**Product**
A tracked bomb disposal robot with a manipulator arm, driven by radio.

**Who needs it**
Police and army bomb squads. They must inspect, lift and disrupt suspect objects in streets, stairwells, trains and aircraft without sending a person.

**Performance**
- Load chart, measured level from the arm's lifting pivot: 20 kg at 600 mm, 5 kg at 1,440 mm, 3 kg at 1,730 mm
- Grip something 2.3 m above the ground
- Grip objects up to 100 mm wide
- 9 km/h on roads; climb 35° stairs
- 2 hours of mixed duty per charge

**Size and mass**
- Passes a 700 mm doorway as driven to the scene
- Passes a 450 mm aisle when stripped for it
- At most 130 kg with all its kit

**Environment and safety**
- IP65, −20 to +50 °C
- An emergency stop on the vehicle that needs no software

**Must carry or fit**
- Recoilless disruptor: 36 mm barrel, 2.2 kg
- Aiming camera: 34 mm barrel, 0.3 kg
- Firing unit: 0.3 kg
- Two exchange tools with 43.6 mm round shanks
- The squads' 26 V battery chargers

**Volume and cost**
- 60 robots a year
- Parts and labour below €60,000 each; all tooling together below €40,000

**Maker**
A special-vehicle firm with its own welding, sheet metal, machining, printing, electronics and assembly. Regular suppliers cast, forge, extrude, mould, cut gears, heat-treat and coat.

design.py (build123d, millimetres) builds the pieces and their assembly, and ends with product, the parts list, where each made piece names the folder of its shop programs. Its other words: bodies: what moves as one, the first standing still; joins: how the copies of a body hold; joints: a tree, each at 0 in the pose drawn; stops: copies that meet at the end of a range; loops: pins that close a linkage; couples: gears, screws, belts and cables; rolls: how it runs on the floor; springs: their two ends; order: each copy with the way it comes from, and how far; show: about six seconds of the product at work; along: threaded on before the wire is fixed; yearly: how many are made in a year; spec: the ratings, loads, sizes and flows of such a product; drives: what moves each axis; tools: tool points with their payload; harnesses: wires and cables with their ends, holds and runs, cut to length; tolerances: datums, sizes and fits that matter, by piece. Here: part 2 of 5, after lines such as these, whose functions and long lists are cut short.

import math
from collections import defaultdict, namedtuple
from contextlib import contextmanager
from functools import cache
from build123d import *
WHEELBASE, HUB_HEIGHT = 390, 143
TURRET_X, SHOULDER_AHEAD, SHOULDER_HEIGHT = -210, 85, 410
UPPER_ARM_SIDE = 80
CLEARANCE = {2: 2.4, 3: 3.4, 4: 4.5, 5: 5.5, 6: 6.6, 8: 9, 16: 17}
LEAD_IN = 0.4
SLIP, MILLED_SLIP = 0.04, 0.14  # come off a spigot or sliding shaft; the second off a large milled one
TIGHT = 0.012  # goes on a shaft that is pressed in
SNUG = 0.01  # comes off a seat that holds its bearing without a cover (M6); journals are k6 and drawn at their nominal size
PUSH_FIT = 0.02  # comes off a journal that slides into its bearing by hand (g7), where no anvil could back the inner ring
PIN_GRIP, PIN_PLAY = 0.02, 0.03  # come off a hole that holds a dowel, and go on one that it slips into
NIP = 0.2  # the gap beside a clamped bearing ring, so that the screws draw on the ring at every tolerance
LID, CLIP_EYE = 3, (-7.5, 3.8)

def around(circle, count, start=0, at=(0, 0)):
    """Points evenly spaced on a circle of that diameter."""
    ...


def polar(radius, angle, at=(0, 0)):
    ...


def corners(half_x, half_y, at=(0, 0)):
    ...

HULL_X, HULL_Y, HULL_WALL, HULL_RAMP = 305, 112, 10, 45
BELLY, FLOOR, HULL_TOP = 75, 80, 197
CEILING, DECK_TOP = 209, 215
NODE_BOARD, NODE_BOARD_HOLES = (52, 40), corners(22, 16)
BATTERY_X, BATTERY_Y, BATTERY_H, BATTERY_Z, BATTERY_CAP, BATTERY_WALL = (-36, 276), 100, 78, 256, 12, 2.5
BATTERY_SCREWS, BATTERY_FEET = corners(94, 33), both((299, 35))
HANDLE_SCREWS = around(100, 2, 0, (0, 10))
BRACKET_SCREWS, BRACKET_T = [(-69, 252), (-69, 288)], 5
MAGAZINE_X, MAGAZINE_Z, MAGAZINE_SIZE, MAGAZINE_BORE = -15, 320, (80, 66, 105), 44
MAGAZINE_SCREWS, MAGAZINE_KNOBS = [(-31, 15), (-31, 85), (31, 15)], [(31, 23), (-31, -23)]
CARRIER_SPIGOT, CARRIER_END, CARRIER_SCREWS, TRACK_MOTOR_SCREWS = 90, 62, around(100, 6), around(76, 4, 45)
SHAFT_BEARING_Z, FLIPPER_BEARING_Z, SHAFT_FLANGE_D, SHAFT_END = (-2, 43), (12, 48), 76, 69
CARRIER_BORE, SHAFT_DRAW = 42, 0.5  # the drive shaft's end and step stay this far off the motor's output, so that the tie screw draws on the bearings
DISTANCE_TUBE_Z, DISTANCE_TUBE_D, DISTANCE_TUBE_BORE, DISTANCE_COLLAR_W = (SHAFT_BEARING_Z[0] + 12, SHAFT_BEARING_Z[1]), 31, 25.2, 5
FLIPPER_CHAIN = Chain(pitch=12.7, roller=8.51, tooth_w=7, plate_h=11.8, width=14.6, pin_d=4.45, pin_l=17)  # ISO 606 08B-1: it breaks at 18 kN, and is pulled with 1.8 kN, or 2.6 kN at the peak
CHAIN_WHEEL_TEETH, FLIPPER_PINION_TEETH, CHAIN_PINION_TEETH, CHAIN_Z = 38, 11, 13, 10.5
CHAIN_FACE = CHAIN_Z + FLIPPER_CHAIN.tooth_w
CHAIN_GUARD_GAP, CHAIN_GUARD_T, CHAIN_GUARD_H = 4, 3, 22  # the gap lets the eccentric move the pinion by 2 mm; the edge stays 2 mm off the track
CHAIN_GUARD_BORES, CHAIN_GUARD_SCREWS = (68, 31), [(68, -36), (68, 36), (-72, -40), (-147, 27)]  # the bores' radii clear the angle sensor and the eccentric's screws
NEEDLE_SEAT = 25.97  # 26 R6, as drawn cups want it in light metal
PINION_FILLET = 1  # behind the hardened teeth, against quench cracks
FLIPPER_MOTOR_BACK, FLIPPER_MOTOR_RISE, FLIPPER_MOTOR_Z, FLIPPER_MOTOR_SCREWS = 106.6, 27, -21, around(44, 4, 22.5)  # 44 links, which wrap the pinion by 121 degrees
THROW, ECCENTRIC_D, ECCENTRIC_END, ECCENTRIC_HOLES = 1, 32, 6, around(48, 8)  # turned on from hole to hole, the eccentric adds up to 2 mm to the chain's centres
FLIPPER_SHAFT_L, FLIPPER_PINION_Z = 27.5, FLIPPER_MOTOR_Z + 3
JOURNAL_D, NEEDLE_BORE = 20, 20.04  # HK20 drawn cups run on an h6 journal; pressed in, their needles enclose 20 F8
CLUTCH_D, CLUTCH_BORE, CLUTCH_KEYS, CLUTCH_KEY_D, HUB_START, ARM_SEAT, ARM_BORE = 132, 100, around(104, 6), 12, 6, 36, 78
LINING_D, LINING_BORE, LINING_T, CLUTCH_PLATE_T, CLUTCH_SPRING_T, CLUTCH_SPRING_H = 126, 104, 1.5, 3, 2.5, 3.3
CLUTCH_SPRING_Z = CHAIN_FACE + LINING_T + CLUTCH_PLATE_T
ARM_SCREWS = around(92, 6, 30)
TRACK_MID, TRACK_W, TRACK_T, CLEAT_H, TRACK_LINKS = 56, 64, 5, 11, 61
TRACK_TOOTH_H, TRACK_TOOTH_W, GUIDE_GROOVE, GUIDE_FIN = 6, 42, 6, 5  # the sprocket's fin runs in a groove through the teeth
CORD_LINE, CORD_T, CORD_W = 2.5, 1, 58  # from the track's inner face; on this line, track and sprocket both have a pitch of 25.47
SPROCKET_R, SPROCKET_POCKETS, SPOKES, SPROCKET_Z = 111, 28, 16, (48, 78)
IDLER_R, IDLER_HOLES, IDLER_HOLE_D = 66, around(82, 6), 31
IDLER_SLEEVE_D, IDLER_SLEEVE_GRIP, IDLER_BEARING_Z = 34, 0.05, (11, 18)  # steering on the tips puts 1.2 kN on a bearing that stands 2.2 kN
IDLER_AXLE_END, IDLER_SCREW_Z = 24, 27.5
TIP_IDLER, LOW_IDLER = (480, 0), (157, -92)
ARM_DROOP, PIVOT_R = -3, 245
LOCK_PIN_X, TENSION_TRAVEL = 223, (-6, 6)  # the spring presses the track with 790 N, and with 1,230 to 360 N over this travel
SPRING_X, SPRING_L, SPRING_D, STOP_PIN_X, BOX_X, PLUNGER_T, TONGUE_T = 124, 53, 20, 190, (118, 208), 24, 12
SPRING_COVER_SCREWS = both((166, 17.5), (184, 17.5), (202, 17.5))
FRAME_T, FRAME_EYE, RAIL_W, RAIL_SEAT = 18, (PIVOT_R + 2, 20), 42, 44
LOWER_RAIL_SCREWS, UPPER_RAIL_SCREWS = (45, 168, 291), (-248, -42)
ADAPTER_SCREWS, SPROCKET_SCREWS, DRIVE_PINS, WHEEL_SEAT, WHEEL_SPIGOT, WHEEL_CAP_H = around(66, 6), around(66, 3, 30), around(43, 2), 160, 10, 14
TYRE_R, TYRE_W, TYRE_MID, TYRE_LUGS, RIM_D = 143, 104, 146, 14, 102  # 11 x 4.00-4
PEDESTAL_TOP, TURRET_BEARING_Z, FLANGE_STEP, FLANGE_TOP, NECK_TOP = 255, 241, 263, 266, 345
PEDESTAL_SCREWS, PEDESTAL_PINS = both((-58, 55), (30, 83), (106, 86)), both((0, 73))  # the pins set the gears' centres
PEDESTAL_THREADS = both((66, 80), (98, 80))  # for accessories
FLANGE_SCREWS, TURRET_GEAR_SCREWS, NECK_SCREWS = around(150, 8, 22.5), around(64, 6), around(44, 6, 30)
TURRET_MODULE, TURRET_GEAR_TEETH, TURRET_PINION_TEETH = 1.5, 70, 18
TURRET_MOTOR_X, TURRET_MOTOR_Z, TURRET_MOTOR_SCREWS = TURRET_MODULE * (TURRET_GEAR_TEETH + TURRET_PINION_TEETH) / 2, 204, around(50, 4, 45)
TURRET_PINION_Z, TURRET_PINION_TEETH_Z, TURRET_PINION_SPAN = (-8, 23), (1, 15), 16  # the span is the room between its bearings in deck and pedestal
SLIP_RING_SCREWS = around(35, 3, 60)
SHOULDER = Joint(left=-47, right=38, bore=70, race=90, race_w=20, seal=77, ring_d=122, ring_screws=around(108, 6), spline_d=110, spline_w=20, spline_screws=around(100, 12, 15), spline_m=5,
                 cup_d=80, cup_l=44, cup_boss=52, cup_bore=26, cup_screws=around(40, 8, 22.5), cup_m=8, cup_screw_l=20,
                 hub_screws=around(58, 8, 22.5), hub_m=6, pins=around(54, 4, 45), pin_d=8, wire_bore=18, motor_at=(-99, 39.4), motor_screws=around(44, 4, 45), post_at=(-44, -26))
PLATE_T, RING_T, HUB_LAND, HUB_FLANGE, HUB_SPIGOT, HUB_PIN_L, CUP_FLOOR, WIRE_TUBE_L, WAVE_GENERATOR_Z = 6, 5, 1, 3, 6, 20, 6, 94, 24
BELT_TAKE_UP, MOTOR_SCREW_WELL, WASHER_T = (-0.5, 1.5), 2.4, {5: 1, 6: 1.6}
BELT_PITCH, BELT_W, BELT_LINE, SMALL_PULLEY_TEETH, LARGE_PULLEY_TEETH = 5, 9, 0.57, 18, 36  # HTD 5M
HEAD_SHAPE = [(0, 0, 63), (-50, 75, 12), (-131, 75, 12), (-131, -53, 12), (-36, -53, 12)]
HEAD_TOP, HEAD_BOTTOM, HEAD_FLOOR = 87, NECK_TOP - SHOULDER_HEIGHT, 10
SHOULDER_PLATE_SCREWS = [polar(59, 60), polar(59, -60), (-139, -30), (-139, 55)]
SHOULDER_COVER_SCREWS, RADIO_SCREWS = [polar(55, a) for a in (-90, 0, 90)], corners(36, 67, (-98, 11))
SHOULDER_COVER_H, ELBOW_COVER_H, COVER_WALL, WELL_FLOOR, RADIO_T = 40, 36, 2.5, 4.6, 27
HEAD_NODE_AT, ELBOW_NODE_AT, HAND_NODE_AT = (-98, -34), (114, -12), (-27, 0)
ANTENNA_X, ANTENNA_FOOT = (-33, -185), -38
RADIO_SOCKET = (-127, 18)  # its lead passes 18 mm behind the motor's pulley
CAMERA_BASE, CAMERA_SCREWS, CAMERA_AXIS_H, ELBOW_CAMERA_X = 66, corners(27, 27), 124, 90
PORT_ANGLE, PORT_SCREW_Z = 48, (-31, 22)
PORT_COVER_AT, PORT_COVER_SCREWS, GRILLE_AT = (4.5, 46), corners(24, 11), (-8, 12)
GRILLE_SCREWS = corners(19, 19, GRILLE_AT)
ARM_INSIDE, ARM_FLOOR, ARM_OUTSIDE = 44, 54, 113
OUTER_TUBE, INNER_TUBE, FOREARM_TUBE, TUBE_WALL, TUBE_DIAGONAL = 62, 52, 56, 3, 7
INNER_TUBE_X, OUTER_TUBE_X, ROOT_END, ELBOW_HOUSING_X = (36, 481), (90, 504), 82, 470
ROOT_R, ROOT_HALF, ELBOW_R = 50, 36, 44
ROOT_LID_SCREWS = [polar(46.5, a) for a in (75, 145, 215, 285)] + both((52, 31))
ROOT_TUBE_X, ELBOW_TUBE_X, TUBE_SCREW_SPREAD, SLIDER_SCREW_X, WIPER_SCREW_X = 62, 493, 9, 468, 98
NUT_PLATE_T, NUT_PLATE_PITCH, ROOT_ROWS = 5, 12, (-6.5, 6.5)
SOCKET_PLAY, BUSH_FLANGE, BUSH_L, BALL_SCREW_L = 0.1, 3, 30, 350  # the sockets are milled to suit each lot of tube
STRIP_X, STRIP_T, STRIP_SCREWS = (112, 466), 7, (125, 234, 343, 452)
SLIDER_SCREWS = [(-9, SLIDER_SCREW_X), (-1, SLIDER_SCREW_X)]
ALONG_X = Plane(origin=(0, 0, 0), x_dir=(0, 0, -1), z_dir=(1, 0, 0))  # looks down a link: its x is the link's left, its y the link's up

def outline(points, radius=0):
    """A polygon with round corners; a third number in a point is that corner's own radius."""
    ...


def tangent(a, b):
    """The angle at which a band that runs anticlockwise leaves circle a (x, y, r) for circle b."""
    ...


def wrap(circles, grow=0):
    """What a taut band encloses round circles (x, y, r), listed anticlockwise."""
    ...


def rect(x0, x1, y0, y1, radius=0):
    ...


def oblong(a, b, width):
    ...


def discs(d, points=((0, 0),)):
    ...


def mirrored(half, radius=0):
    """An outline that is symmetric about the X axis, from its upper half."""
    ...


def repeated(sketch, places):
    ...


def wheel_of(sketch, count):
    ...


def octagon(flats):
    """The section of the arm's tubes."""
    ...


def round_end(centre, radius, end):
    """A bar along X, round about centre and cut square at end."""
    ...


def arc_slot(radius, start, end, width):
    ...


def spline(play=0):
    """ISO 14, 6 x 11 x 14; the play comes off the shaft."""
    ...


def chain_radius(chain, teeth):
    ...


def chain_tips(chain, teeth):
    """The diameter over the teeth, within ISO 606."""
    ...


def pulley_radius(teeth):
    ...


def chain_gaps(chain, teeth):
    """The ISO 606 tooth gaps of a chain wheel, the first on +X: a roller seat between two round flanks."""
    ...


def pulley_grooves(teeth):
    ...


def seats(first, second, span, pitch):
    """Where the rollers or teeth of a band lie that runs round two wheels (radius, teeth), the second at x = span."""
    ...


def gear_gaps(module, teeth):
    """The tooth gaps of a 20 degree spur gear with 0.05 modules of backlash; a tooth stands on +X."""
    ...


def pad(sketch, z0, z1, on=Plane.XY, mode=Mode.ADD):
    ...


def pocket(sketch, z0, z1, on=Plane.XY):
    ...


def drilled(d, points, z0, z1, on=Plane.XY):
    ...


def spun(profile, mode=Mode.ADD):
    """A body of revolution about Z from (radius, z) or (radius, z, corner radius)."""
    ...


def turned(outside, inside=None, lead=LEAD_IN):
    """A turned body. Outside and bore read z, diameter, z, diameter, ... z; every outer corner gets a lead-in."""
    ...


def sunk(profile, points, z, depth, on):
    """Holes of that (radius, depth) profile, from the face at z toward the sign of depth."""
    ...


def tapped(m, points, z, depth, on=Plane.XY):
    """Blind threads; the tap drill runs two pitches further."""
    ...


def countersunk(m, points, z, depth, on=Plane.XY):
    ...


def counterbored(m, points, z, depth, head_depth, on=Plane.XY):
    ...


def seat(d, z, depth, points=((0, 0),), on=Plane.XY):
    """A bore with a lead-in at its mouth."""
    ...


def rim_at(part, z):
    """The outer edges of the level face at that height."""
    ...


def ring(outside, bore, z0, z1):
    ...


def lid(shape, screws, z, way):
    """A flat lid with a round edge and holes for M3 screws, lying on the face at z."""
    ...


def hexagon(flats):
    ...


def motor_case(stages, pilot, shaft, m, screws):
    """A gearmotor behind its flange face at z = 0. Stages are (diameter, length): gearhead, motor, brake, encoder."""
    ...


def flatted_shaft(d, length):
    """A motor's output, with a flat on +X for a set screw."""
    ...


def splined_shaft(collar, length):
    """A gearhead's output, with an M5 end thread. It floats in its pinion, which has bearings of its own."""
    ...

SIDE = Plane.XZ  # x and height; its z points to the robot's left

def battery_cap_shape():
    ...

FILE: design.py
@cache
def make_battery_rear():
    sole = DECK_TOP - BATTERY_Z
    with BuildPart() as part:
        pad(battery_cap_shape(), 0, BATTERY_CAP)
        pad(rect(-50, 50, sole, sole + 8), BATTERY_CAP, HULL_X + 2 - BATTERY_X[1])
        pocket(repeated(rect(-29, 29, -30, 30, 8), [Pos(-56, 0), Pos(56, 0)]), 0, 8)
        countersunk(4, BATTERY_SCREWS, BATTERY_CAP, -BATTERY_CAP)
        countersunk(5, [(y, x - BATTERY_X[1]) for x, y in BATTERY_FEET], -sole - 8, 8, Plane.XZ)
        drilled(CLEARANCE[5], HANDLE_SCREWS, 0, BATTERY_CAP)
    return part.part


@cache
def make_cell_pack():
    y, z = BATTERY_Y - BATTERY_WALL - 0.2, BATTERY_H / 2 - BATTERY_WALL - 0.2
    with BuildPart() as part:
        pad(mirrored([(y, z - 18), (y - 18, z), (18 - y, z), (-y, z - 18)]), 0, BATTERY_X[1] - BATTERY_X[0] - 0.2)  # its corners keep clear of the sleeve's screws
        pad(rect(-19.8, 19.8, -9.8, 9.8, 5), -BATTERY_CAP, 0)
        drilled(6, around(18, 2), -BATTERY_CAP, 0)
    return part.part


@cache
def make_magazine_bracket():
    x, z = MAGAZINE_X, MAGAZINE_Z
    with BuildPart() as part:
        pad(outline([(-84, 240), (x, 240, 20), (x + 40, z - 15), (x + 40, z + 30), (x + 12, z + 45), (x + 12, z + 100), (x - 40, z + 100), (x - 40, 300), (-84, 300)], 6), 0, BRACKET_T)
        pocket(oblong((x - 8, z - 30), (x - 8, z + 75), 16), 0, BRACKET_T)
        drilled(CLEARANCE[6], BRACKET_SCREWS, 0, BRACKET_T)
        drilled(CLEARANCE[5], [(x + u, z + v) for u, v in MAGAZINE_SCREWS], 0, BRACKET_T)
    return part.part


@cache
def make_magazine():
    length, width, height = MAGAZINE_SIZE
    with BuildPart() as part:
        pad(rect(-length / 2, length / 2, -width / 2, width / 2, 4), 0, height)
        chamfer(rim_at(part, height), 2)
        sunk([(0, 0), (MAGAZINE_BORE / 2 + 3, 0), (MAGAZINE_BORE / 2, 3), (MAGAZINE_BORE / 2, 75), (0, 75)], [(0, 0)], height, -1, Plane.XY)
        drilled(34, [(0, 0)], 0, height)
        tapped(6, MAGAZINE_KNOBS, height, -12)
        for side in (-1, 1):
            tapped(5, MAGAZINE_SCREWS, side * width / 2, -side * 13, SIDE)
            pocket(rect(-22, 22, 10, height - 14, 8), side * width / 2, side * (width / 2 - 7), SIDE)
    return part.part


@cache
def make_guide_knob():
    """The gripper finds the magazine between two of these."""
    with BuildPart() as part:
        turned([-10, 6, 0, 13, 4, 20, 18], lead=0.8)
    return part.part


@cache
def make_charge_tool():
    with BuildPart() as part:
        turned([0, MAGAZINE_BORE - 0.4, 95, 76, 172], lead=2)
    return part.part


@cache
def make_breaker_tool():
    with BuildPart() as part:
        turned([0, MAGAZINE_BORE - 0.4, 140, 56, 295, 24, 312], lead=2)
    return part.part


# ================================================================ Hub units
@cache
def make_hub_carrier():
    (near, far), groove = SHAFT_BEARING_Z, FLIPPER_BEARING_Z[1] + 9
    with BuildPart() as part:
        turned([-6, CARRIER_SPIGOT - SLIP, 0, 114, 5, 60, FLIPPER_BEARING_Z[0], 55, CARRIER_END], [-6, 50, near, 47 - SNUG, near + 12, CARRIER_BORE, far - NIP, 47 - SNUG, CARRIER_END])
        pocket(discs(56) - discs(52), groove, groove + 2.15)  # DIN 471 groove for 55
        countersunk(5, CARRIER_SCREWS + TRACK_MOTOR_SCREWS, 5, -11)
    return part.part


@cache
def make_distance_tube():
    """Stands between the drive shaft's inner rings; its collar keeps it in line until the shaft is in."""
    start, end = DISTANCE_TUBE_Z
    back, front = ((start + end + side * DISTANCE_COLLAR_W) / 2 for side in (-1, 1))
    with BuildPart() as part:
        turned([start, DISTANCE_TUBE_D, back, CARRIER_BORE - 1, front, DISTANCE_TUBE_D, end], [start, DISTANCE_TUBE_BORE, end])
    return part.part


@cache
def make_drive_shaft():
    """Sprocket and wheel adapter are screwed to its flange; a tie screw through it clamps both inner rings and the distance tube between its shoulder and the motor's output."""
    near, far = SHAFT_BEARING_Z
    start, step = SHAFT_DRAW - 24, near + SHAFT_DRAW
    with BuildPart() as part:
        turned([start, 22, step, 25 - PUSH_FIT, far + 12, 30, CARRIER_END + 1, SHAFT_FLANGE_D - SLIP, SHAFT_END], [start, CLEARANCE[8], SHAFT_END - 13, 15, SHAFT_END])
        pocket(wheel_of(rect(-12, 12, 8.5, 12), 2), start, step)
        drilled(6, ADAPTER_SCREWS + SPROCKET_SCREWS, CARRIER_END, SHAFT_END)
    return part.part


@cache
def make_track_motor():
    with BuildPart() as part:
        turned([-104, 40, -96, 56, -80, 86, -30, 88, 0, 50 - SLIP, 2], lead=0.5)
        drilled(36.1, [(0, 0)], -30, 2)
        drilled(5, TRACK_MOTOR_SCREWS, -12, 0)
    return part.part


@cache
def make_track_motor_output():
    with BuildPart() as part:
        turned([-30, 36, 0, 31, 4])
        pocket(discs(22.1) & rect(-12, 12, -8.53, 8.53), -18, 4)
        drilled(8, [(0, 0)], -30, -18)
    return part.part


@cache
def make_flipper_motor():
    return motor_case([(60, 72), (40, 68), (44, 20), (36, 8)], 26, 17, 4, FLIPPER_MOTOR_SCREWS)


@cache
def make_flipper_motor_output():
    return splined_shaft(17, FLIPPER_SHAFT_L)


@cache
def make_eccentric():
    """Carries the flipper motor, and the pinion in two needle bearings, so that no chain pull reaches the gearhead."""
    with BuildPart() as part:
        pad(discs(58), FLIPPER_MOTOR_Z, -HULL_WALL)
        pad(discs(ECCENTRIC_D - SLIP), -HULL_WALL, ECCENTRIC_END)
        chamfer(rim_at(part, ECCENTRIC_END), LEAD_IN)
        seat(NEEDLE_SEAT, ECCENTRIC_END, FLIPPER_MOTOR_Z - ECCENTRIC_END, [(THROW, 0)])
        drilled(5, ECCENTRIC_HOLES, FLIPPER_MOTOR_Z, -HULL_WALL)
        countersunk(4, [(THROW + x, y) for x, y in FLIPPER_MOTOR_SCREWS], -HULL_WALL, FLIPPER_MOTOR_Z + HULL_WALL)
    return part.part


def journal_pinion(chain, teeth, journal, start, collar, end):
    """A splined chain pinion; the needles run on its hardened and ground journal."""
    back = end - chain.tooth_w
    with BuildPart() as part:
        turned([start, journal, collar, 23, back, chain_tips(chain, teeth), end], [start, 10, end], 0.3)
        fillet(part.edges().filter_by(GeomType.CIRCLE).filter_by_position(Axis.Z, back, back).sort_by(SortBy.RADIUS)[0], PINION_FILLET)
        pocket(chain_gaps(chain, teeth), back, end)
        pocket(spline(), start, end)
    return part.part


@cache
def make_flipper_pinion(journal=JOURNAL_D):
    return journal_pinion(FLIPPER_CHAIN, FLIPPER_PINION_TEETH, journal, FLIPPER_PINION_Z, ECCENTRIC_END + 1, CHAIN_FACE)


@cache
def make_angle_sensor():
    """Screwed through the hull's wall from inside, where z = 0."""
    with BuildPart() as part:
        turned([-14, 11, 0, 8, HULL_WALL + HUB_START - 2.8], lead=0)
        pad(hexagon(13), -4, 0)
    return part.part


@cache
def make_chain_wheel():
    with BuildPart() as part:
        pad(discs(chain_tips(FLIPPER_CHAIN, CHAIN_WHEEL_TEETH)), 0, FLIPPER_CHAIN.tooth_w)
        pocket(chain_gaps(FLIPPER_CHAIN, CHAIN_WHEEL_TEETH), 0, FLIPPER_CHAIN.tooth_w)
        drilled(CLUTCH_BORE + 0.3, [(0, 0)], 0, FLIPPER_CHAIN.tooth_w)
    return part.part


def roller_chain(chain, first, second, span):
    wheels, middle = [(0, 0, chain_radius(chain, first)), (span, 0, chain_radius(chain, second))], chain.tooth_w / 2
    rollers = seats((wheels[0][2], first), (wheels[1][2], second), span, chain.pitch)
    with BuildPart() as part:
        for side in (-1, 1):
            pad(wrap(wheels, chain.plate_h / 2) - wrap(wheels, -chain.plate_h / 2), middle + side * (middle + 0.4), middle + side * chain.width / 2)
        pad(discs(chain.roller, rollers), -1, chain.tooth_w + 1)
        pad(discs(chain.pin_d, rollers), middle - chain.pin_l / 2, middle + chain.pin_l / 2)
    return part.part


@cache
def make_flipper_chain():
    return roller_chain(FLIPPER_CHAIN, CHAIN_WHEEL_TEETH, FLIPPER_PINION_TEETH, math.hypot(FLIPPER_MOTOR_BACK, FLIPPER_MOTOR_RISE))


@cache
def make_chain_guard():
    """Stands on the hull's side round the flipper chain, and covers its back where it hangs below the belly and rises above the deck."""
    pinion, (wheel_bore, pinion_bore) = (-FLIPPER_MOTOR_BACK, FLIPPER_MOTOR_RISE), CHAIN_GUARD_BORES
    wheels = [(0, 0, chain_radius(FLIPPER_CHAIN, CHAIN_WHEEL_TEETH)), (*pinion, chain_radius(FLIPPER_CHAIN, FLIPPER_PINION_TEETH))]
    inside = FLIPPER_CHAIN.plate_h / 2 + CHAIN_GUARD_GAP
    with BuildPart() as part:
        pad(wrap(wheels, inside + CHAIN_GUARD_T) - wrap(wheels, inside), 0, CHAIN_GUARD_H)
        pad(wrap(wheels, inside + CHAIN_GUARD_T) + discs(14, CHAIN_GUARD_SCREWS[-1:]) - wrap([(0, 0, wheel_bore), (*pinion, pinion_bore)]), 0, CHAIN_GUARD_T)
        pocket(wheel_of(rect(-150, 150, HULL_TOP - HUB_HEIGHT, 100), 2), 0, 1)  # the deck passes here, and its recess drains
        countersunk(3, CHAIN_GUARD_SCREWS, CHAIN_GUARD_T, -CHAIN_GUARD_T)
    return part.part


@cache
def make_flipper_hub():
    near, far = FLIPPER_BEARING_Z
    with BuildPart() as part:
        turned([HUB_START, CLUTCH_D, CHAIN_Z - LINING_T, CLUTCH_BORE, ARM_SEAT, ARM_BORE - SLIP, far + 9], [HUB_START, 72 - SNUG, near + 9, 68, far, 72 - SNUG, far + 9])
        drilled(CLUTCH_KEY_D, CLUTCH_KEYS, CHAIN_FACE, ARM_SEAT)
        tapped(5, ARM_SCREWS, ARM_SEAT, -12)
    return part.part


@cache
def make_clutch_lining():
    return ring(LINING_D, LINING_BORE, 0, LINING_T)


@cache
def make_clutch_plate():
    """Its six lobes slide in the hub's flutes."""
    with BuildPart() as part:
        pad(discs(CLUTCH_D) - discs(CLUTCH_BORE + 0.6) + discs(CLUTCH_KEY_D - 0.4, CLUTCH_KEYS), 0, CLUTCH_PLATE_T)
    return part.part


@cache
def make_clutch_spring():
    # Pressed 2.2 mm it gives 7.5 kN, and still 6.7 kN after 0.5 mm of wear: at a friction of 0.3 the clutch slips at 260 to 230 Nm.
    inner, outer, dish = CLUTCH_BORE / 2 + 0.5, LINING_D / 2 - 0.5, CLUTCH_SPRING_H - CLUTCH_SPRING_T
    with BuildPart() as part:
        spun([(inner, dish), (outer - 1, 0), (outer, 0), (outer, CLUTCH_SPRING_T), (inner + 1, CLUTCH_SPRING_H), (inner, CLUTCH_SPRING_H)])
    return part.part


@cache
def make_clutch_ring():
    """Its length sets the disc spring when the flipper arm is screwed home."""
    return ring(CLUTCH_BORE + 6, CLUTCH_BORE + 0.2, CLUTCH_SPRING_Z + CLUTCH_SPRING_H, ARM_SEAT)


@cache
def make_o_ring():
    """Keeps chain oil and water off a lining."""
    with BuildPart() as part:
        Torus(LINING_D / 2 + 1, 1)
    return part.part


# ================================================================ Flippers: z = 0 is the middle of the track
TRACK_WHEELS = [(0, 0, SPROCKET_R), (*LOW_IDLER, IDLER_R), (*TIP_IDLER, IDLER_R)]
IDLER_SPAN = math.dist(LOW_IDLER, TIP_IDLER)
BOGIE = Pos(LOW_IDLER) * Rot(0, 0, tangent(*TRACK_WHEELS[1:]) + 90)  # the frame in the flipper: X from the lower idler to the tip
TOP_RUN = Pos(TIP_IDLER) * Rot(0, 0, tangent(TRACK_WHEELS[2], TRACK_WHEELS[0]) - 90)  # X along the track's upper run
RAIL_FACE, JACK_Z = IDLER_R - TRACK_TOOTH_H - 0.2, -PLUNGER_T / 2 - 4


@cache
def make_flipper_arm():
    back, half = ARM_SEAT - TRACK_MID, PLUNGER_T / 2
    with BuildPart() as part:
        pad(wrap([(0, 0, 54), (BOX_X[0], 0, 22)]), back, back + 10)
        pad(rect(*BOX_X, -22, 22), back, half)
        pocket(rect(SPRING_X, 152, -15.5, 15.5, 5.5), -half, half)
        pocket(rect(140, BOX_X[1], -13, 13), -half, half)
        pocket(rect(134, 150, -11, 11, 5.5), back, -half)
        pocket(wrap([(76, 0, 17), (98, 0, 12)]), back, back + 10)
        seat(ARM_BORE, back, 10)
        countersunk(5, ARM_SCREWS, back + 10, -10)
        tapped(4, SPRING_COVER_SCREWS, half, -9)
        pocket(oblong((STOP_PIN_X + TENSION_TRAVEL[0] + 0.25, 0), (STOP_PIN_X + TENSION_TRAVEL[1] - 0.25, 0), 8.5), back, -half)
        drilled(5, [(0, JACK_Z)], STOP_PIN_X + TENSION_TRAVEL[1], BOX_X[1], Plane.YZ)  # a screw jacks the stop pin back from here, which frees 12 mm of track for a change
    return part.part


@cache
def make_spring_cover():
    with BuildPart() as part:
        pad(rect(160, BOX_X[1], -23, 23, 3), 0, LID)
        drilled(CLEARANCE[4], SPRING_COVER_SCREWS, 0, LID)
    return part.part


@cache
def make_die_spring():
    return ring(SPRING_D, SPRING_D / 2, 0, SPRING_L)


@cache
def make_plunger():
    half, fork = PLUNGER_T / 2 - 0.05, TONGUE_T / 2 + 0.05
    with BuildPart() as part:
        pad(round_end(PIVOT_R, 12.95, 160), -half, half)
        pocket(rect(LOCK_PIN_X - 11, 270, -fork, fork, 3.5), -13, 13, Plane.XZ)
        drilled(10, [(PIVOT_R, 0)], -half, half)
        drilled(6 - PIN_GRIP, [(LOCK_PIN_X, 0)], -half, half)
        drilled(8 - PIN_GRIP, [(STOP_PIN_X, 0)], -half, half)
        drilled(SPRING_D + 0.5, [(0, 0)], 160, SPRING_X + SPRING_L, Plane.YZ)
    return part.part


@cache
def make_pivot_pin():
    half = PLUNGER_T / 2 - 0.05
    with BuildPart() as part:
        turned([-half - 4, 10 - SLIP, -half - 1.1, 9.6, -half, 10 - SLIP, half, 28, half + 7])
        drilled(8, [(0, 0)], half + 4, half + 7)
    return part.part


def in_frame(place, x, y):
    spot = (BOGIE.inverse() * place * Pos(x, y)).position
    return spot.X, spot.Y

@cache
def make_flipper_frame():
    half, arm = FRAME_T / 2, Rot(0, 0, ARM_DROOP)
    post, nose = UPPER_RAIL_SCREWS
    axles = [(0, 0), (IDLER_SPAN, 0)]
    top = lambda x, y=RAIL_SEAT: in_frame(TOP_RUN, x, y)
    shape = [(10, -RAIL_SEAT), (IDLER_SPAN - 10, -RAIL_SEAT), (IDLER_SPAN + 26, -8, 14), (IDLER_SPAN + 20, 24, 14), (*top(nose + 10), 0), (*top(nose - 10), 0), (IDLER_SPAN - 52, -12, 12),
             (184, -12, 9), (130, 44, 9), (*top(post + 11), 0), (*top(post - 11), 0), (91, 56, 12), (106, 14, 12), (112, -12, 8), (38, -12, 12), (16, 24, 14), (-22, 24, 14), (-26, -10, 14)]
    with BuildPart() as part:
        pad(outline(shape, 3), -half, half)
        for side in (-1, 1):
            pocket(oblong(in_frame(arm, PIVOT_R, 0), in_frame(arm, PIVOT_R - 40, 0), 29), side * TONGUE_T / 2, side * half)
            pocket(outline([(40, -39), (IDLER_SPAN - 40, -39), (IDLER_SPAN - 40, -17), (182, -17), (132, 34), (108, 30), (119, -17), (40, -17)], 5.5), side * (half - 1), side * half)
        pad(wrap([(*in_frame(arm, PIVOT_R, 0), 12), (*in_frame(arm, LOCK_PIN_X, 0), 7)]), -TONGUE_T / 2, TONGUE_T / 2)  # a second pin through this tongue keeps the frame from folding
        fillet([edge for edge in part.edges(Select.NEW).filter_by(Axis.Z) if abs(edge.center().Z) < 1], 5.5)
        drilled(6 + PIN_PLAY, [in_frame(arm, LOCK_PIN_X, 0)], -half, half)
        seat(IDLER_SLEEVE_D, half, -FRAME_T, axles)
        drilled(10, [in_frame(arm, PIVOT_R, 0)], -half, half)
        drilled(6, [in_frame(arm, *FRAME_EYE)], -half, half)
        for a, b in zip(LOWER_RAIL_SCREWS, LOWER_RAIL_SCREWS[1:]):  # hollow from below
            pocket(oblong((a + 14, 0), (b - 14, 0), 11), RAIL_SEAT, RAIL_SEAT - 26, Plane.XZ)
        tapped(5, [(x, 0) for x in LOWER_RAIL_SCREWS], RAIL_SEAT, -12, Plane.XZ)
        tapped(5, [(x, 0) for x in UPPER_RAIL_SCREWS], -RAIL_SEAT, 12, Plane(BOGIE.inverse() * TOP_RUN * Plane.XZ.location))
    return part.part


def slide_rail(x0, x1, screws):
    """The track's teeth glide on its top; z = 0 lies on the frame."""
    height = RAIL_FACE - RAIL_SEAT
    with BuildPart() as part:
        pad(rect(x0, x1, -RAIL_W / 2, RAIL_W / 2, 8), 0, height)
        chamfer(rim_at(part, height), 2.5)
        counterbored(5, [(x, 0) for x in screws], height, -height, height - 10)
    return part.part


@cache
def make_lower_rail():
    return slide_rail(22, 314, LOWER_RAIL_SCREWS)


@cache
def make_upper_rail():
    return slide_rail(-398, -22, UPPER_RAIL_SCREWS)


@cache
def make_idler_disc(relief=2):
    inner, outer = IDLER_BEARING_Z[1], TRACK_W / 2
    with BuildPart() as part:
        turned([inner, 19, inner + 1.5, 32, outer - 10, 2 * IDLER_R, outer], [inner, 15, IDLER_AXLE_END + 0.5, CLEARANCE[8], IDLER_SCREW_Z, 26, outer - 2, 2 * IDLER_R - 8, outer])
        drilled(IDLER_HOLE_D, IDLER_HOLES, inner, outer)
        pocket(discs(2 * IDLER_R - 8) - discs(36), inner, outer - 10 + relief)
    return part.part


@cache
def make_idler_sleeve():
    """Pressed through the frame up to its collar; it holds the idler's sealed bearings 29 mm apart."""
    (near, far), half = IDLER_BEARING_Z, FRAME_T / 2
    with BuildPart() as part:
        turned([-far, IDLER_SLEEVE_D - 0.4, -half, IDLER_SLEEVE_D + IDLER_SLEEVE_GRIP, half, IDLER_SLEEVE_D + 3, far], [-far, 28 - SNUG, -near, 25, near, 28 - SNUG, far])
    return part.part


@cache
def make_idler_axle():
    with BuildPart() as part:
        turned([-IDLER_AXLE_END, 15, -IDLER_BEARING_Z[0], 17.5, IDLER_BEARING_Z[0], 15, IDLER_AXLE_END])  # the discs clamp the inner rings against this collar
        for side in (-1, 1):
            tapped(8, [(0, 0)], side * IDLER_AXLE_END, -side * 15)
    return part.part


def along_track(start=0):
    """A place on the track's inner face for each link, evenly spaced along the cords, with X pointing outward; the first lies that many links past the sprocket's -X point, anticlockwise."""
    wheels, stretches, angle = [(x, y, r + CORD_LINE) for x, y, r in TRACK_WHEELS], [], 180
    for wheel, following in zip(wheels, wheels[1:] + wheels[:1]):
        leaves = tangent(wheel, following)
        stretches.append((wheel, angle, math.radians((leaves - angle) % 360) * wheel[2], True))
        stretches.append((wheel, leaves, math.dist(polar(wheel[2], leaves, wheel), polar(following[2], leaves, following)), False))
        angle = leaves
    stretches.append((wheels[0], angle, math.radians((180 - angle) % 360) * wheels[0][2], True))
    pitch, places = sum(s[2] for s in stretches) / TRACK_LINKS, []
    run = start * pitch
    for (x, y, r), angle, length, curved in stretches:
        while run < length - 1e-6:
            places.append(Pos(x, y) * Rot(0, 0, angle + math.degrees(run / r) * curved) * Pos(r - CORD_LINE, 0 if curved else run))
            run += pitch
        run -= length
    return places


@cache
def make_track_cord():
    with BuildPart() as part:
        pad(wrap(TRACK_WHEELS, CORD_LINE + CORD_T / 2) - wrap(TRACK_WHEELS, CORD_LINE - CORD_T / 2), -CORD_W / 2, CORD_W / 2)
    return part.part


@cache
def make_track():
    """Moulded endless over the cords, with a knuckle between each two cleats; the hinged links are one piece."""
    links, between, half, top = along_track(), along_track(0.5), TRACK_W / 2, TRACK_T + CLEAT_H
    with BuildPart() as cleat:
        pad(mirrored([(2, 9), (top, 3.5)]), -half, half)
        for side in (-1, 1):
            pocket(outline([(TRACK_T + 2, side * half), (top, side * half), (top, side * (half - 5))]), -10, 10, Plane.XZ)
    with BuildPart() as part:
        pad(wrap(TRACK_WHEELS, TRACK_T) + repeated(discs(5, [(TRACK_T - 0.5, 0)]), between) - wrap(TRACK_WHEELS), -half, half)
        add([link * cleat.part for link in links])
        for side in (-1, 1):
            pad(repeated(mirrored([(1, 5), (-TRACK_TOOTH_H, 2.6)]), links), side * GUIDE_GROOVE / 2, side * TRACK_TOOTH_W / 2)
        pocket(repeated(rect(-1, CORD_LINE, -0.75, 0.75), between) & wrap(TRACK_WHEELS, CORD_LINE - CORD_T / 2), -half, half)  # the mould's noses carry the cords here
        add(make_track_cord(), mode=Mode.SUBTRACT)
    return part.part


@cache
def make_sprocket():
    step, (back, face) = 180 / SPOKES, SPROCKET_Z
    window = outline([polar(47, 3.6 - step), polar(101.5, 1.6 - step), polar(101.5, step - 1.6), polar(47, step - 3.6)], 5.5)
    gaps = wheel_of(mirrored([(SPROCKET_R + 1, 5.6), (SPROCKET_R - TRACK_TOOTH_H - 1.3, 2.9, 3.2)]), SPROCKET_POCKETS)
    with BuildPart() as part:
        turned([back, 2 * SPROCKET_R, face, 44 - SLIP, face + 3], [back, 202, SHAFT_END - 2, SHAFT_FLANGE_D, SHAFT_END, 34, face + 3], 0)
        pocket(wheel_of(window, SPOKES), back, face)
        pocket(gaps, back, TRACK_MID - GUIDE_FIN / 2)
        pocket(gaps, TRACK_MID + GUIDE_FIN / 2, face)
        seat(SHAFT_FLANGE_D, SHAFT_END - 2, 2)
        drilled(CLEARANCE[6], ADAPTER_SCREWS, SHAFT_END, face)
        countersunk(6, SPROCKET_SCREWS, face, SHAFT_END - face)
    return part.part


@cache
def make_wheel_adapter():
    with BuildPart() as part:
        turned([78, 80, 86, 54, WHEEL_SEAT, 30 - SLIP, WHEEL_SEAT + WHEEL_SPIGOT], [78, 44, 140, 16, WHEEL_SEAT + WHEEL_SPIGOT])
        spun([(13, WHEEL_SEAT + WHEEL_SPIGOT), (16, WHEEL_SEAT + WHEEL_SPIGOT - 3), (16, WHEEL_SEAT + WHEEL_SPIGOT)], Mode.SUBTRACT)  # the wheel hangs on this spigot while it is turned onto the pins
        drilled(CLEARANCE[6], ADAPTER_SCREWS, 78, 86)
        drilled(6 - PIN_GRIP, DRIVE_PINS, WHEEL_SEAT - 12.5, WHEEL_SEAT)
    return part.part


@cache
def make_wheel_cap():
    with BuildPart() as part:
        pad(outline(around(62, 8, 22.5), 12), 0, WHEEL_CAP_H)
        chamfer(rim_at(part, WHEEL_CAP_H), 1.5)
        drilled(CLEARANCE[16], [(0, 0)], 0, WHEEL_CAP_H)
        seat(30.5, 0, WHEEL_SPIGOT - 3)
    return part.part


@cache
def make_rim():
    r, a, b = RIM_D / 2, TYRE_MID - 42, TYRE_MID + 42
    with BuildPart() as part:
        spun([(r - 3, a - 3, 3), (r + 8, a - 3), (r + 8, a), (r, a), (r, b), (r + 8, b), (r + 8, b + 3), (r - 4, b + 3, 3), (r - 8, WHEEL_SEAT + 4, 4), (15, WHEEL_SEAT + 4), (15, WHEEL_SEAT), (r - 3, WHEEL_SEAT)])
        drilled(6.2, DRIVE_PINS, WHEEL_SEAT, WHEEL_SEAT + 4)
        pad(discs(7, [(0, 36)]), WHEEL_SEAT + 4, WHEEL_SEAT + 22)  # valve
        pad(repeated(hexagon(8), [Pos(p) for p in around(74, 6)]), WHEEL_SEAT + 4, WHEEL_SEAT + 8)  # the bolts of its two halves
    return part.part


@cache
def make_tyre():
    """A pneumatic tyre with tractor lugs, about its middle plane."""
    r, w = RIM_D / 2, TYRE_W / 2
    section = lambda half: half + [(p[0], -p[1], *p[2:]) for p in half[::-1]]
    lugs = []
    for side in (-1, 1):
        with BuildPart() as lug:
            pad(outline([(y, side * z) for y, z in ((-22, -4), (-11, -6), (10, 32), (14, w), (3, w), (-1, 35))]), 109, TYRE_R + 1, Plane.YZ)
            pad(mirrored([(100, 25), (TYRE_R - 2.3, 25), (TYRE_R, 5)]), -w - 1, w + 1, mode=Mode.INTERSECT)
            pocket(outline([(TYRE_R + 1, side * 24), (TYRE_R + 1, side * (w + 1)), (TYRE_R - 7, side * (w + 1))]), -30, 30, Plane.XZ)
        lugs += [Rot(0, 0, 360 * (k + (side + 1) / 4) / TYRE_LUGS) * lug.part for k in range(TYRE_LUGS)]
    with BuildPart() as part:
        spun(section([(r, 42), (r + 9, 42), (r + 14, 48), (92, w + 1, 60), (132, w - 2, 24)]))
        add(lugs)
        for radius, flank in ((72, w - 1.8), (101, w + 1)):  # sidewall ribs
            spun(section([(radius - 1, flank), (radius + 1, flank)]))
        spun(section([(r - 2, 34), (90, 46, 20), (124, 42, 24)]), Mode.SUBTRACT)
    return part.part


# ================================================================ Turret
@cache
def make_pedestal():
    pinion, boss = [(TURRET_MOTOR_X, 0)], DECK_TOP + TURRET_PINION_SPAN
    with BuildPart() as part:
        pad(wrap([(0, 0, 88), (60, -90, 8), (110, -90, 8), (110, 90, 8), (60, 90, 8)]), DECK_TOP, PEDESTAL_TOP)
        chamfer(rim_at(part, PEDESTAL_TOP), 2)
        pocket(wrap([(0, 0, 58), (86, -62, 14), (96, -52, 14), (96, 52, 14), (86, 62, 14)]), DECK_TOP, TURRET_BEARING_Z - 5)
        for hollow in (arc_slot(73, 154, 206, 20), arc_slot(73, 104, 121, 20), arc_slot(73, 239, 256, 20), rect(42, 96, 65, 85, 10), rect(42, 96, -85, -65, 10)):
            pocket(hollow, DECK_TOP, TURRET_BEARING_Z - 5)
        drilled(92, [(0, 0)], DECK_TOP, PEDESTAL_TOP)
        drilled(110, [(0, 0)], TURRET_BEARING_Z - 0.5, PEDESTAL_TOP)
        pad(discs(39, pinion), boss, TURRET_BEARING_Z - 5)  # for the pinion's upper bearing
        drilled(28, pinion, boss, boss + 8)
        seat(32 - SNUG, boss, 7, pinion)
        seat(120, PEDESTAL_TOP, TURRET_BEARING_Z - PEDESTAL_TOP)
        tapped(6, FLANGE_SCREWS, PEDESTAL_TOP, -13.5)
        tapped(6, PEDESTAL_SCREWS, DECK_TOP, 12)
        tapped(4, PEDESTAL_THREADS, PEDESTAL_TOP, -8)
        drilled(6 - PIN_GRIP, PEDESTAL_PINS, DECK_TOP, DECK_TOP + 11)
    return part.part


@cache
def make_turret_flange():
    with BuildPart() as part:
        turned([PEDESTAL_TOP + NIP, 168, FLANGE_STEP, 134, FLANGE_TOP], [PEDESTAL_TOP + NIP, 120.1, TURRET_BEARING_Z + 16, 110, FLANGE_TOP])
        countersunk(6, FLANGE_SCREWS, FLANGE_STEP, PEDESTAL_TOP - FLANGE_STEP)
    return part.part


@cache
def make_turret_neck():
    foot, race = TURRET_BEARING_Z + 2, TURRET_BEARING_Z + 16
    with BuildPart() as part:
        spun([(24, foot), (39.5, foot), (40, foot + 0.5), (40, race), (44.5, race), (45, race + 0.5), (45, FLANGE_TOP + 1), (65, FLANGE_TOP + 1), (65, 281), (44, 312), (44, NECK_TOP),
              (15 - SLIP / 2, NECK_TOP), (15 - SLIP / 2, NECK_TOP + 2.5), (14.5 - SLIP / 2, NECK_TOP + 3), (12, NECK_TOP + 3), (12, 322), (24, 322)])
        tapped(5, TURRET_GEAR_SCREWS, foot, 13)
        tapped(6, NECK_SCREWS, NECK_TOP, -13)
    return part.part


@cache
def make_turret_gear():
    z = DECK_TOP + 2
    with BuildPart() as part:
        turned([z, TURRET_MODULE * (TURRET_GEAR_TEETH + 2), z + 12, 90, TURRET_BEARING_Z, 80 - SLIP, TURRET_BEARING_Z + 2 - NIP], [z, 14, z + 8, 48, TURRET_BEARING_Z + 2 - NIP])
        pocket(gear_gaps(TURRET_MODULE, TURRET_GEAR_TEETH), z, z + 12)
        counterbored(5, TURRET_GEAR_SCREWS, z, 26, 6)
        drilled(16, around(69, 6, 30), z, z + 20)
    return part.part


@cache
def make_turret_pinion():
    """Runs between two ball bearings, so that no tooth force reaches the gearhead; z = 0 is the deck's top."""
    (start, end), (back, front) = TURRET_PINION_Z, TURRET_PINION_TEETH_Z
    with BuildPart() as part:
        turned([start, 20 + TIGHT, 0, 23, back, TURRET_MODULE * (TURRET_PINION_TEETH + 2), front, 23, TURRET_PINION_SPAN - NIP, 20 - PUSH_FIT, end], [start, 10, end])
        pocket(gear_gaps(TURRET_MODULE, TURRET_PINION_TEETH), back, front)
        pocket(spline(), start, end)
    return part.part


@cache
def make_turret_motor():
    with BuildPart() as part:
        turned([-111, 42, -85, 40, -55, 42, 0, 22 - SLIP, 2], lead=0.5)
        pad(rect(-22, 22, -22, 22, 4), -8, 0)
        drilled(15.1, [(0, 0)], -12, 2)
        drilled(4, TURRET_MOTOR_SCREWS, -8, 0)
    return part.part


@cache
def make_turret_motor_output():
    return splined_shaft(15, 25)


@cache
def make_slip_ring():
    with BuildPart() as part:
        turned([-24, 24, -3, 44, 0])
        drilled(14.1, [(0, 0)], -15, 0)
        drilled(CLEARANCE[3], SLIP_RING_SCREWS, -3, 0)
    return part.part


@cache
def make_slip_ring_rotor():
    with BuildPart() as part:
        turned([-15, 14, 8, 14.09, 18], lead=0)
    return part.part


# ================================================================ Strain wave joints
def hub_face(joint):
    return joint.right - joint.race_w - HUB_FLANGE - HUB_LAND


def spline_seat(joint):
    return hub_face(joint) - joint.cup_l + joint.spline_w


def joint_bores(joint):
    """Seats for the circular spline from the left and for the output bearing from the right."""
    drilled(joint.cup_d + 3, [(0, 0)], joint.left, joint.right)
    seat(joint.spline_d, joint.left, spline_seat(joint) - joint.left)
    seat(joint.race, joint.right, -joint.race_w)
    tapped(joint.spline_m, joint.spline_screws, spline_seat(joint), 2.5 * joint.spline_m)
    tapped(4, joint.ring_screws, joint.right, -9)


def output_boss(joint, x):
    """Where a link of the upper arm sits on a joint's hub: its screws clamp the bearing, and four dowels carry the torque."""
    on = Plane(origin=(x, 0, 0))
    pad(discs(joint.seal), joint.right, ARM_INSIDE, on)
    seat(joint.bore + SLIP, joint.right, HUB_SPIGOT + NIP, on=on)
    drilled(CLEARANCE[joint.hub_m], joint.hub_screws, joint.right, ARM_FLOOR, on)
    drilled(joint.pin_d + PIN_PLAY, joint.pins, joint.right, ARM_FLOOR, on)
    drilled(joint.wire_bore, [(0, 0)], joint.right, ARM_FLOOR, on)


def output_hub(joint):
    """The cup bears on a land no wider than its boss, so that its diaphragm is free to flex."""
    start, end = hub_face(joint), joint.right + HUB_SPIGOT
    with BuildPart() as part:
        turned([start - 3, joint.cup_bore - SLIP / 2, start, joint.cup_boss, start + HUB_LAND, joint.bore + 6, start + HUB_LAND + HUB_FLANGE, joint.bore, end],
               [start - 3, 12.1, joint.left - PLATE_T + WIRE_TUBE_L - 17, 10.5, end])
        tapped(joint.cup_m, joint.cup_screws, start, joint.cup_screw_l - CUP_FLOOR + 2)
        tapped(joint.hub_m, joint.hub_screws, end, -2.6 * joint.hub_m)
        drilled(joint.pin_d - PIN_GRIP, joint.pins, ARM_FLOOR - HUB_PIN_L - 1, end)
    return part.part


def bearing_ring(joint):
    with BuildPart() as part:
        turned([0, joint.race - 0.5, NIP, joint.ring_d, RING_T], [0, joint.seal + 8, RING_T])
        countersunk(4, joint.ring_screws, RING_T, -RING_T)
    return part.part


def circular_spline(joint):
    with BuildPart() as part:
        turned([-joint.spline_w, joint.spline_d - SLIP, 0], [-joint.spline_w, joint.cup_d + 0.2, 0])
        drilled(CLEARANCE[joint.spline_m], joint.spline_screws, -joint.spline_w, 0)
    return part.part


def flexspline(joint):
    wall, boss, bore = joint.cup_d / 2, joint.cup_boss / 2, joint.cup_bore / 2
    with BuildPart() as part:
        spun([(bore, 0), (boss, 0), (boss, -1), (wall, -1), (wall, -joint.cup_l), (wall - 1, -joint.cup_l), (wall - 1, -2), (boss, -2), (boss, -CUP_FLOOR), (bore, -CUP_FLOOR)])
        drilled(CLEARANCE[joint.cup_m], joint.cup_screws, -CUP_FLOOR, 0)
    return part.part


def wave_generator(joint):
    with BuildPart() as part:
        turned([0, joint.cup_d - 2.1, 14])
        pocket(discs(20) & rect(-11, 9, -11, 11), 0, 14)
    return part.part


def drive_plate(joint, shape, screws, cover_screws, node_holes, wire_slot):
    """Closes the housing's left side and carries the input bearings, the node board and, in slots that tighten the belt, the motor."""
    outer, line = joint.left - PLATE_T, Vector(joint.motor_at).normalized()
    slots = lambda width, points: repeated(oblong(*[(line.X * t, line.Y * t) for t in BELT_TAKE_UP], width), [Pos(joint.motor_at) * Pos(p) for p in points])
    with BuildPart() as part:
        pad(shape, outer, joint.left)
        pad(discs(joint.spline_d - MILLED_SLIP), joint.left, joint.left + 2)
        pad(discs(42), joint.left, outer + 16)
        drilled(29, [(0, 0)], outer, outer + 16)
        seat(32 - SNUG, outer, 7)
        seat(32 - SNUG, outer + 16, -7)
        pocket(slots(22.2, [(0, 0)]) + slots(CLEARANCE[4], joint.motor_screws), outer, joint.left)
        pocket(slots(8, joint.motor_screws), outer, outer + MOTOR_SCREW_WELL)
        countersunk(4, screws, outer, PLATE_T)
        drilled(4, cover_screws, outer, joint.left + 2)
        drilled(3, node_holes + [joint.post_at], outer, joint.left + 2)
        pocket(oblong(*wire_slot, 14), outer, joint.left)
    return part.part


def side_cover(shape, inside, z, height, bevel, screws, long_screws=()):
    """The body of a bevelled cover over a drive plate, with a well for each screw."""
    with BuildPart() as hollow:
        pad(inside, z, z - height + COVER_WALL)
        chamfer(rim_at(hollow, z - height + COVER_WALL), bevel - 1.5)
        drilled(13, [*screws, *long_screws], z, z - height)
    with BuildPart() as part:
        pad(shape, z, z - height)
        chamfer(rim_at(part, z - height), bevel)
        add(hollow.part, mode=Mode.SUBTRACT)
        drilled(CLEARANCE[4], [*screws, *long_screws], z, z - height)
        drilled(8, screws, z - WELL_FLOOR, z - height)
    return part.part


@cache
def make_input_shaft():
    """Hollow, for the wire tube; z = 0 is the drive plate's outer face."""
    end = WAVE_GENERATOR_Z + 14
    with BuildPart() as part:
        turned([-15, 20 - SLIP / 2, 0, 20 + TIGHT, 16, 24, WAVE_GENERATOR_Z, 20 - SLIP, end], [-15, 13, end])
        for z0, z1 in ((-15, -2), (WAVE_GENERATOR_Z, end)):
            pocket(rect(9, 13, -10, 10), z0, z1)
    return part.part


@cache
def make_wire_tube():
    return ring(12, 10, 0, WIRE_TUBE_L)


@cache
def make_large_pulley():
    with BuildPart() as part:
        turned([-16.5, 61, -13.5, 2 * pulley_radius(LARGE_PULLEY_TEETH), -2.5, 24, 0], [-16.5, 20, 0])
        pocket(pulley_grooves(LARGE_PULLEY_TEETH), -13.5, -2.5)
        drilled(4, [(0, -8)], 0, 20, Plane.YZ)
        drilled(4.5, [(0, -8)], 20, 30, Plane.YZ)
    return part.part


@cache
def make_small_pulley():
    with BuildPart() as part:
        turned([-14, 2 * pulley_radius(SMALL_PULLEY_TEETH), -3, 32, -0.3], [-14, 8, -0.3])
        pocket(pulley_grooves(SMALL_PULLEY_TEETH), -14, -3)
        drilled(4, [(0, -8)], 0, 15, Plane.YZ)
    return part.part


def toothed_belt(joint):
    span, large, small = math.hypot(*joint.motor_at), pulley_radius(LARGE_PULLEY_TEETH), pulley_radius(SMALL_PULLEY_TEETH)
    wheels = [(0, 0, large), (span, 0, small)]
    with BuildPart() as part:
        pad(wrap(wheels, 1.7) - wrap(wheels), 0, BELT_W)
        pad(discs(3, seats((large - 0.5, LARGE_PULLEY_TEETH), (small - 0.5, SMALL_PULLEY_TEETH), span, BELT_PITCH)), 0, BELT_W)
    return part.part


# ================================================================ Shoulder
TOP = Plane(origin=(0, 0, 0), x_dir=(1, 0, 0), z_dir=(0, 1, 0))  # looks down on a link: its y is the link's left
PORT_SEAT = Rot(0, 0, PORT_ANGLE) * ALONG_X.location
PORT_COVER_SEAT = Rot(0, 0, tangent(*HEAD_SHAPE[:2])) * ALONG_X.location * Pos(*PORT_COVER_AT, HEAD_SHAPE[0][2])


@cache
def make_shoulder_housing():
    neck = Plane(TOP.location * Pos(-SHOULDER_AHEAD, 0))
    with BuildPart() as part:
        pad(wrap(HEAD_SHAPE), SHOULDER.left, SHOULDER.right)
        joint_bores(SHOULDER)
        pocket(rect(-135, -59.5, HEAD_BOTTOM + HEAD_FLOOR, HEAD_TOP - 8, 8.5) + rect(-80, -50, HEAD_BOTTOM + HEAD_FLOOR, -37, 8.5), SHOULDER.left, SHOULDER.right - 5)
        seat(30, HEAD_BOTTOM, HEAD_FLOOR, on=neck)
        drilled(CLEARANCE[6], NECK_SCREWS, HEAD_BOTTOM, HEAD_BOTTOM + HEAD_FLOOR, neck)
        drilled(50, [(0, 0)], HEAD_TOP, HEAD_TOP - 20, neck)  # the key reaches the neck screws through here
        tapped(4, CAMERA_SCREWS, HEAD_TOP, -9, neck)
        tapped(4, SHOULDER_PLATE_SCREWS, SHOULDER.left, 9)
        drilled(4, [(-PORT_SCREW_Z[0], 0)], 53, 64, Plane(PORT_SEAT))
        tapped(4, [(-PORT_SCREW_Z[1], 0)], 64, -9, Plane(PORT_SEAT))
        tapped(3, PORT_COVER_SCREWS, 0, -7, Plane(PORT_COVER_SEAT))
    return part.part


@cache
def make_port_cover():
    """Blanks the seat for a plug-in accessory on the housing's slope."""
    return lid(rect(-29, 29, -16, 16, 5), PORT_COVER_SCREWS, 0, 1)


@cache
def make_shoulder_hub():
    return output_hub(SHOULDER)


@cache
def make_shoulder_ring():
    return bearing_ring(SHOULDER)


@cache
def make_shoulder_spline():
    return circular_spline(SHOULDER)


@cache
def make_shoulder_flexspline():
    return flexspline(SHOULDER)


@cache
def make_shoulder_wave_generator():
    return wave_generator(SHOULDER)


@cache
def make_shoulder_plate():
    holes = [(HEAD_NODE_AT[0] + x, HEAD_NODE_AT[1] + y) for x, y in NODE_BOARD_HOLES]
    return drive_plate(SHOULDER, wrap(HEAD_SHAPE), SHOULDER_PLATE_SCREWS, SHOULDER_COVER_SCREWS + RADIO_SCREWS, holes, ((-126, -3), (-88, -3)))


@cache
def make_shoulder_belt():
    return toothed_belt(SHOULDER)


@cache
def make_shoulder_motor():
    return motor_case([(54, 20), (60, 32), (52, 24)], 22, 8, 4, SHOULDER.motor_screws)


@cache
def make_shoulder_motor_output():
    return flatted_shaft(8, 20)


@cache
def make_shoulder_cover():
    z = SHOULDER.left - PLATE_T
    face, grille = z - SHOULDER_COVER_H, [GRILLE_AT] + [p for k in (1, 2, 3, 4) for p in around(10 * k, 6 * k, 0, GRILLE_AT)]
    with BuildPart() as part:
        add(side_cover(wrap(HEAD_SHAPE), wrap(HEAD_SHAPE, -COVER_WALL), z, SHOULDER_COVER_H, 7, SHOULDER_COVER_SCREWS, RADIO_SCREWS))
        pad(discs(12, RADIO_SCREWS) - discs(CLEARANCE[4], RADIO_SCREWS), z - 10, face)
        pad(discs(7, GRILLE_SCREWS), face, face + 8.5)
        drilled(2.2, GRILLE_SCREWS, face, face + 7.3)
        drilled(16, [RADIO_SOCKET], face, face + COVER_WALL)
        drilled(2.5, grille, face, face + 1.2)
        pocket(rect(-47, -45.5, -70, 90), face, face + 0.8)  # seam
    return part.part


@cache
def make_radio():
    """Data and video radio, with a foot for each antenna; z = 0 lies on the shoulder cover."""
    with BuildPart() as part:
        pad(rect(-146, -52, -63, 87, 6), -RADIO_T, 0)
        chamfer(rim_at(part, -RADIO_T), 3)
        pocket(repeated(rect(-1.5, 1.5, -40, 62), [Pos(-98 + 8 * k, 0) for k in range(-3, 4)]), -RADIO_T, 2 - RADIO_T)
        pad(rect(ANTENNA_X[1] - 10, ANTENNA_X[0] + 10, ANTENNA_FOOT - 12, ANTENNA_FOOT, 3), -23, -3)
        counterbored(4, RADIO_SCREWS, -RADIO_T, RADIO_T, 12.5)
        drilled(8, [(x, 13) for x in ANTENNA_X], ANTENNA_FOOT, ANTENNA_FOOT - 12, TOP)
    return part.part


@cache
def make_data_antenna():
    with BuildPart() as part:
        spun([(0, -14), (4, -14), (4, 0), (8, 0), (8, 22), (5, 26), (8, 30), (8, 46), (5.5, 50), (5.5, 198), (3, 204), (3, 330, 2), (0, 330)])
    return part.part


@cache
def make_video_antenna():
    with BuildPart() as part:
        spun([(0, -14), (4, -14), (4, 0), (9, 0), (9, 135), (4, 145), (3.5, 335, 2), (0, 335)])
    return part.part


@cache
def make_accessory_rail():
    """Two black barrels on the drum, in which plug-in accessories are parked."""
    middle = -sum(PORT_SCREW_Z) / 2
    with BuildPart() as part:
        pad(rect(middle - 33, middle + 33, -20, 20, 6), 58, 67)
        pad(discs(19, [(-10.5, 74), (10.5, 74)]), middle - 21, middle + 21, Plane.YZ)
        drilled(12, [(-10.5, 74), (10.5, 74)], middle - 15, middle + 21, Plane.YZ)
        drilled(2 * HEAD_SHAPE[0][2], [(0, 0)], -50, 50, Plane.YZ)
        drilled(CLEARANCE[4], [(-z, 0) for z in PORT_SCREW_Z], 58, 67)
    return part.part


@cache
def make_camera_base():
    half = CAMERA_BASE / 2
    with BuildPart() as part:
        pad(rect(-half, half, -half, half, 5), 0, 30)
        chamfer(rim_at(part, 30), 1.5)
        counterbored(4, CAMERA_SCREWS, 30, -30, 21)
        drilled(30.1, [(0, 0)], 15, 30)
    return part.part


@cache
def make_camera_yoke():
    cheek = [(0, CAMERA_AXIS_H, 20), (-15, 51, 6), (15, 51, 6)]
    with BuildPart() as part:
        turned([15, 30, 30.5, 52, 58], lead=1)
        pad(wrap(cheek), 27, 43, Plane.XZ)
        pad(rect(-14, 14, -30, 0), 45, 57)
        drilled(16.1, [(0, CAMERA_AXIS_H)], 27, 39, Plane.XZ)
        pocket(wrap(cheek, 1) - wrap(cheek, -0.5), 39.5, 40.3, Plane.XZ)  # the seam of its lid
    return part.part


@cache
def make_camera_head():
    """Looks along +X, with a ring of lamps round its lens."""
    with BuildPart() as part:
        pad(rect(-26, 26, -28, 28, 8), -40, 38, Plane.YZ)
        pad(discs(48), 38, 43, Plane.YZ)
        drilled(30, [(0, 0)], 37, 43, Plane.YZ)
        drilled(4, around(39, 14), 42, 43, Plane.YZ)
        pad(discs(16), 26, 39, Plane.XZ)
        pocket(repeated(rect(-1, 1, -17, 17), [Pos(4 * k - 24, 0) for k in range(12)]), -24, -26, Plane.XZ)  # cooling ribs on the free side and the top
        pocket(repeated(rect(-28, 26, -1, 1), [Pos(0, 4 * k) for k in range(-4, 5)]), 26, 28)
        drilled(3, corners(21, 23), 37, 38, Plane.YZ)
    return part.part


# ================================================================ Upper arm; its tubes are drawn along z
TUBE_AXIS = Plane(Pos(0, 0, UPPER_ARM_SIDE) * ALONG_X.location)


def tube_screws(x, side=UPPER_ARM_SIDE, rows=(0,)):
    return [p for row in rows for p in around(NUT_PLATE_PITCH, 2, 0, (x, row - side))]


@cache
def make_nut_plate():
    """Bonded inside a tube, whose wall is too thin for a thread."""
    with BuildPart() as part:
        pad(rect(-10.5, 10.5, -5, 5, 2), 0, NUT_PLATE_T)
        drilled(5, around(NUT_PLATE_PITCH, 2), 0, NUT_PLATE_T)
    return part.part


def root_shape():
    shape = discs(2 * ROOT_R) + rect(0, ROOT_END, -ROOT_HALF, ROOT_HALF)
    face = shape.face()
    return Sketch([face.fillet_2d(14, [v for v in face.vertices() if 0 < v.X < ROOT_R])])

def root_hollow():
    """Round, with a flat behind which the tube ends."""
    face = (discs(2 * ROOT_R - 14) & rect(-ROOT_R, INNER_TUBE_X[0] - 2, -ROOT_R, ROOT_R)).face()
    return Sketch([face.fillet_2d(10.5, [v for v in face.vertices() if v.X > 0])])


@cache
def make_arm_root():
    with BuildPart() as part:
        pad(root_shape(), ARM_INSIDE, ARM_OUTSIDE)
        pocket(root_hollow(), ARM_FLOOR, ARM_OUTSIDE)
        pocket(octagon(INNER_TUBE - 2 * TUBE_WALL), INNER_TUBE_X[0] - 6, ROOT_END, TUBE_AXIS)
        output_boss(SHOULDER, 0)
        pocket(octagon(INNER_TUBE + SOCKET_PLAY), INNER_TUBE_X[0], ROOT_END, TUBE_AXIS)
        for side in (-1, 1):
            countersunk(5, tube_screws(ROOT_TUBE_X, rows=ROOT_ROWS), side * ROOT_HALF, -side * 11, TOP)
        tapped(3, ROOT_LID_SCREWS, ARM_OUTSIDE, -7)
    return part.part


@cache
def make_root_lid():
    return lid(root_shape(), ROOT_LID_SCREWS, ARM_OUTSIDE, 1)


def tube_holes(flats, d, points):
    """Holes through a tube's upper and lower wall."""
    drilled(d, points, -flats / 2, flats / 2, Plane.XZ)


@cache
def make_inner_tube():
    with BuildPart() as part:
        pad(octagon(INNER_TUBE) - octagon(INNER_TUBE - 2 * TUBE_WALL), *INNER_TUBE_X)
        tube_holes(INNER_TUBE, CLEARANCE[5], corners(ROOT_ROWS[1], NUT_PLATE_PITCH / 2, (0, ROOT_TUBE_X)))
        for side in (-1, 1):
            countersunk(3, SLIDER_SCREWS, side * INNER_TUBE / 2, -side * TUBE_WALL, Plane.YZ)
    return part.part


@cache
def make_outer_tube():
    with BuildPart() as part:
        pad(octagon(OUTER_TUBE) - octagon(OUTER_TUBE - 2 * TUBE_WALL), *OUTER_TUBE_X)
        tube_holes(OUTER_TUBE, CLEARANCE[5], around(NUT_PLATE_PITCH, 2, 90, (0, ELBOW_TUBE_X)))
        tube_holes(OUTER_TUBE, 3, [(0, WIPER_SCREW_X)])
        drilled(3, [(0, x) for x in STRIP_SCREWS], 0, OUTER_TUBE / 2, Plane.XZ)
    return part.part


@cache
def make_guard_strip():
    with BuildPart() as part:
        pad(rect(*STRIP_X, -11, 11, 4), 0, STRIP_T)
        chamfer(rim_at(part, STRIP_T), 1.5)
        countersunk(3, [(x, 0) for x in STRIP_SCREWS], STRIP_T, -STRIP_T)
    return part.part
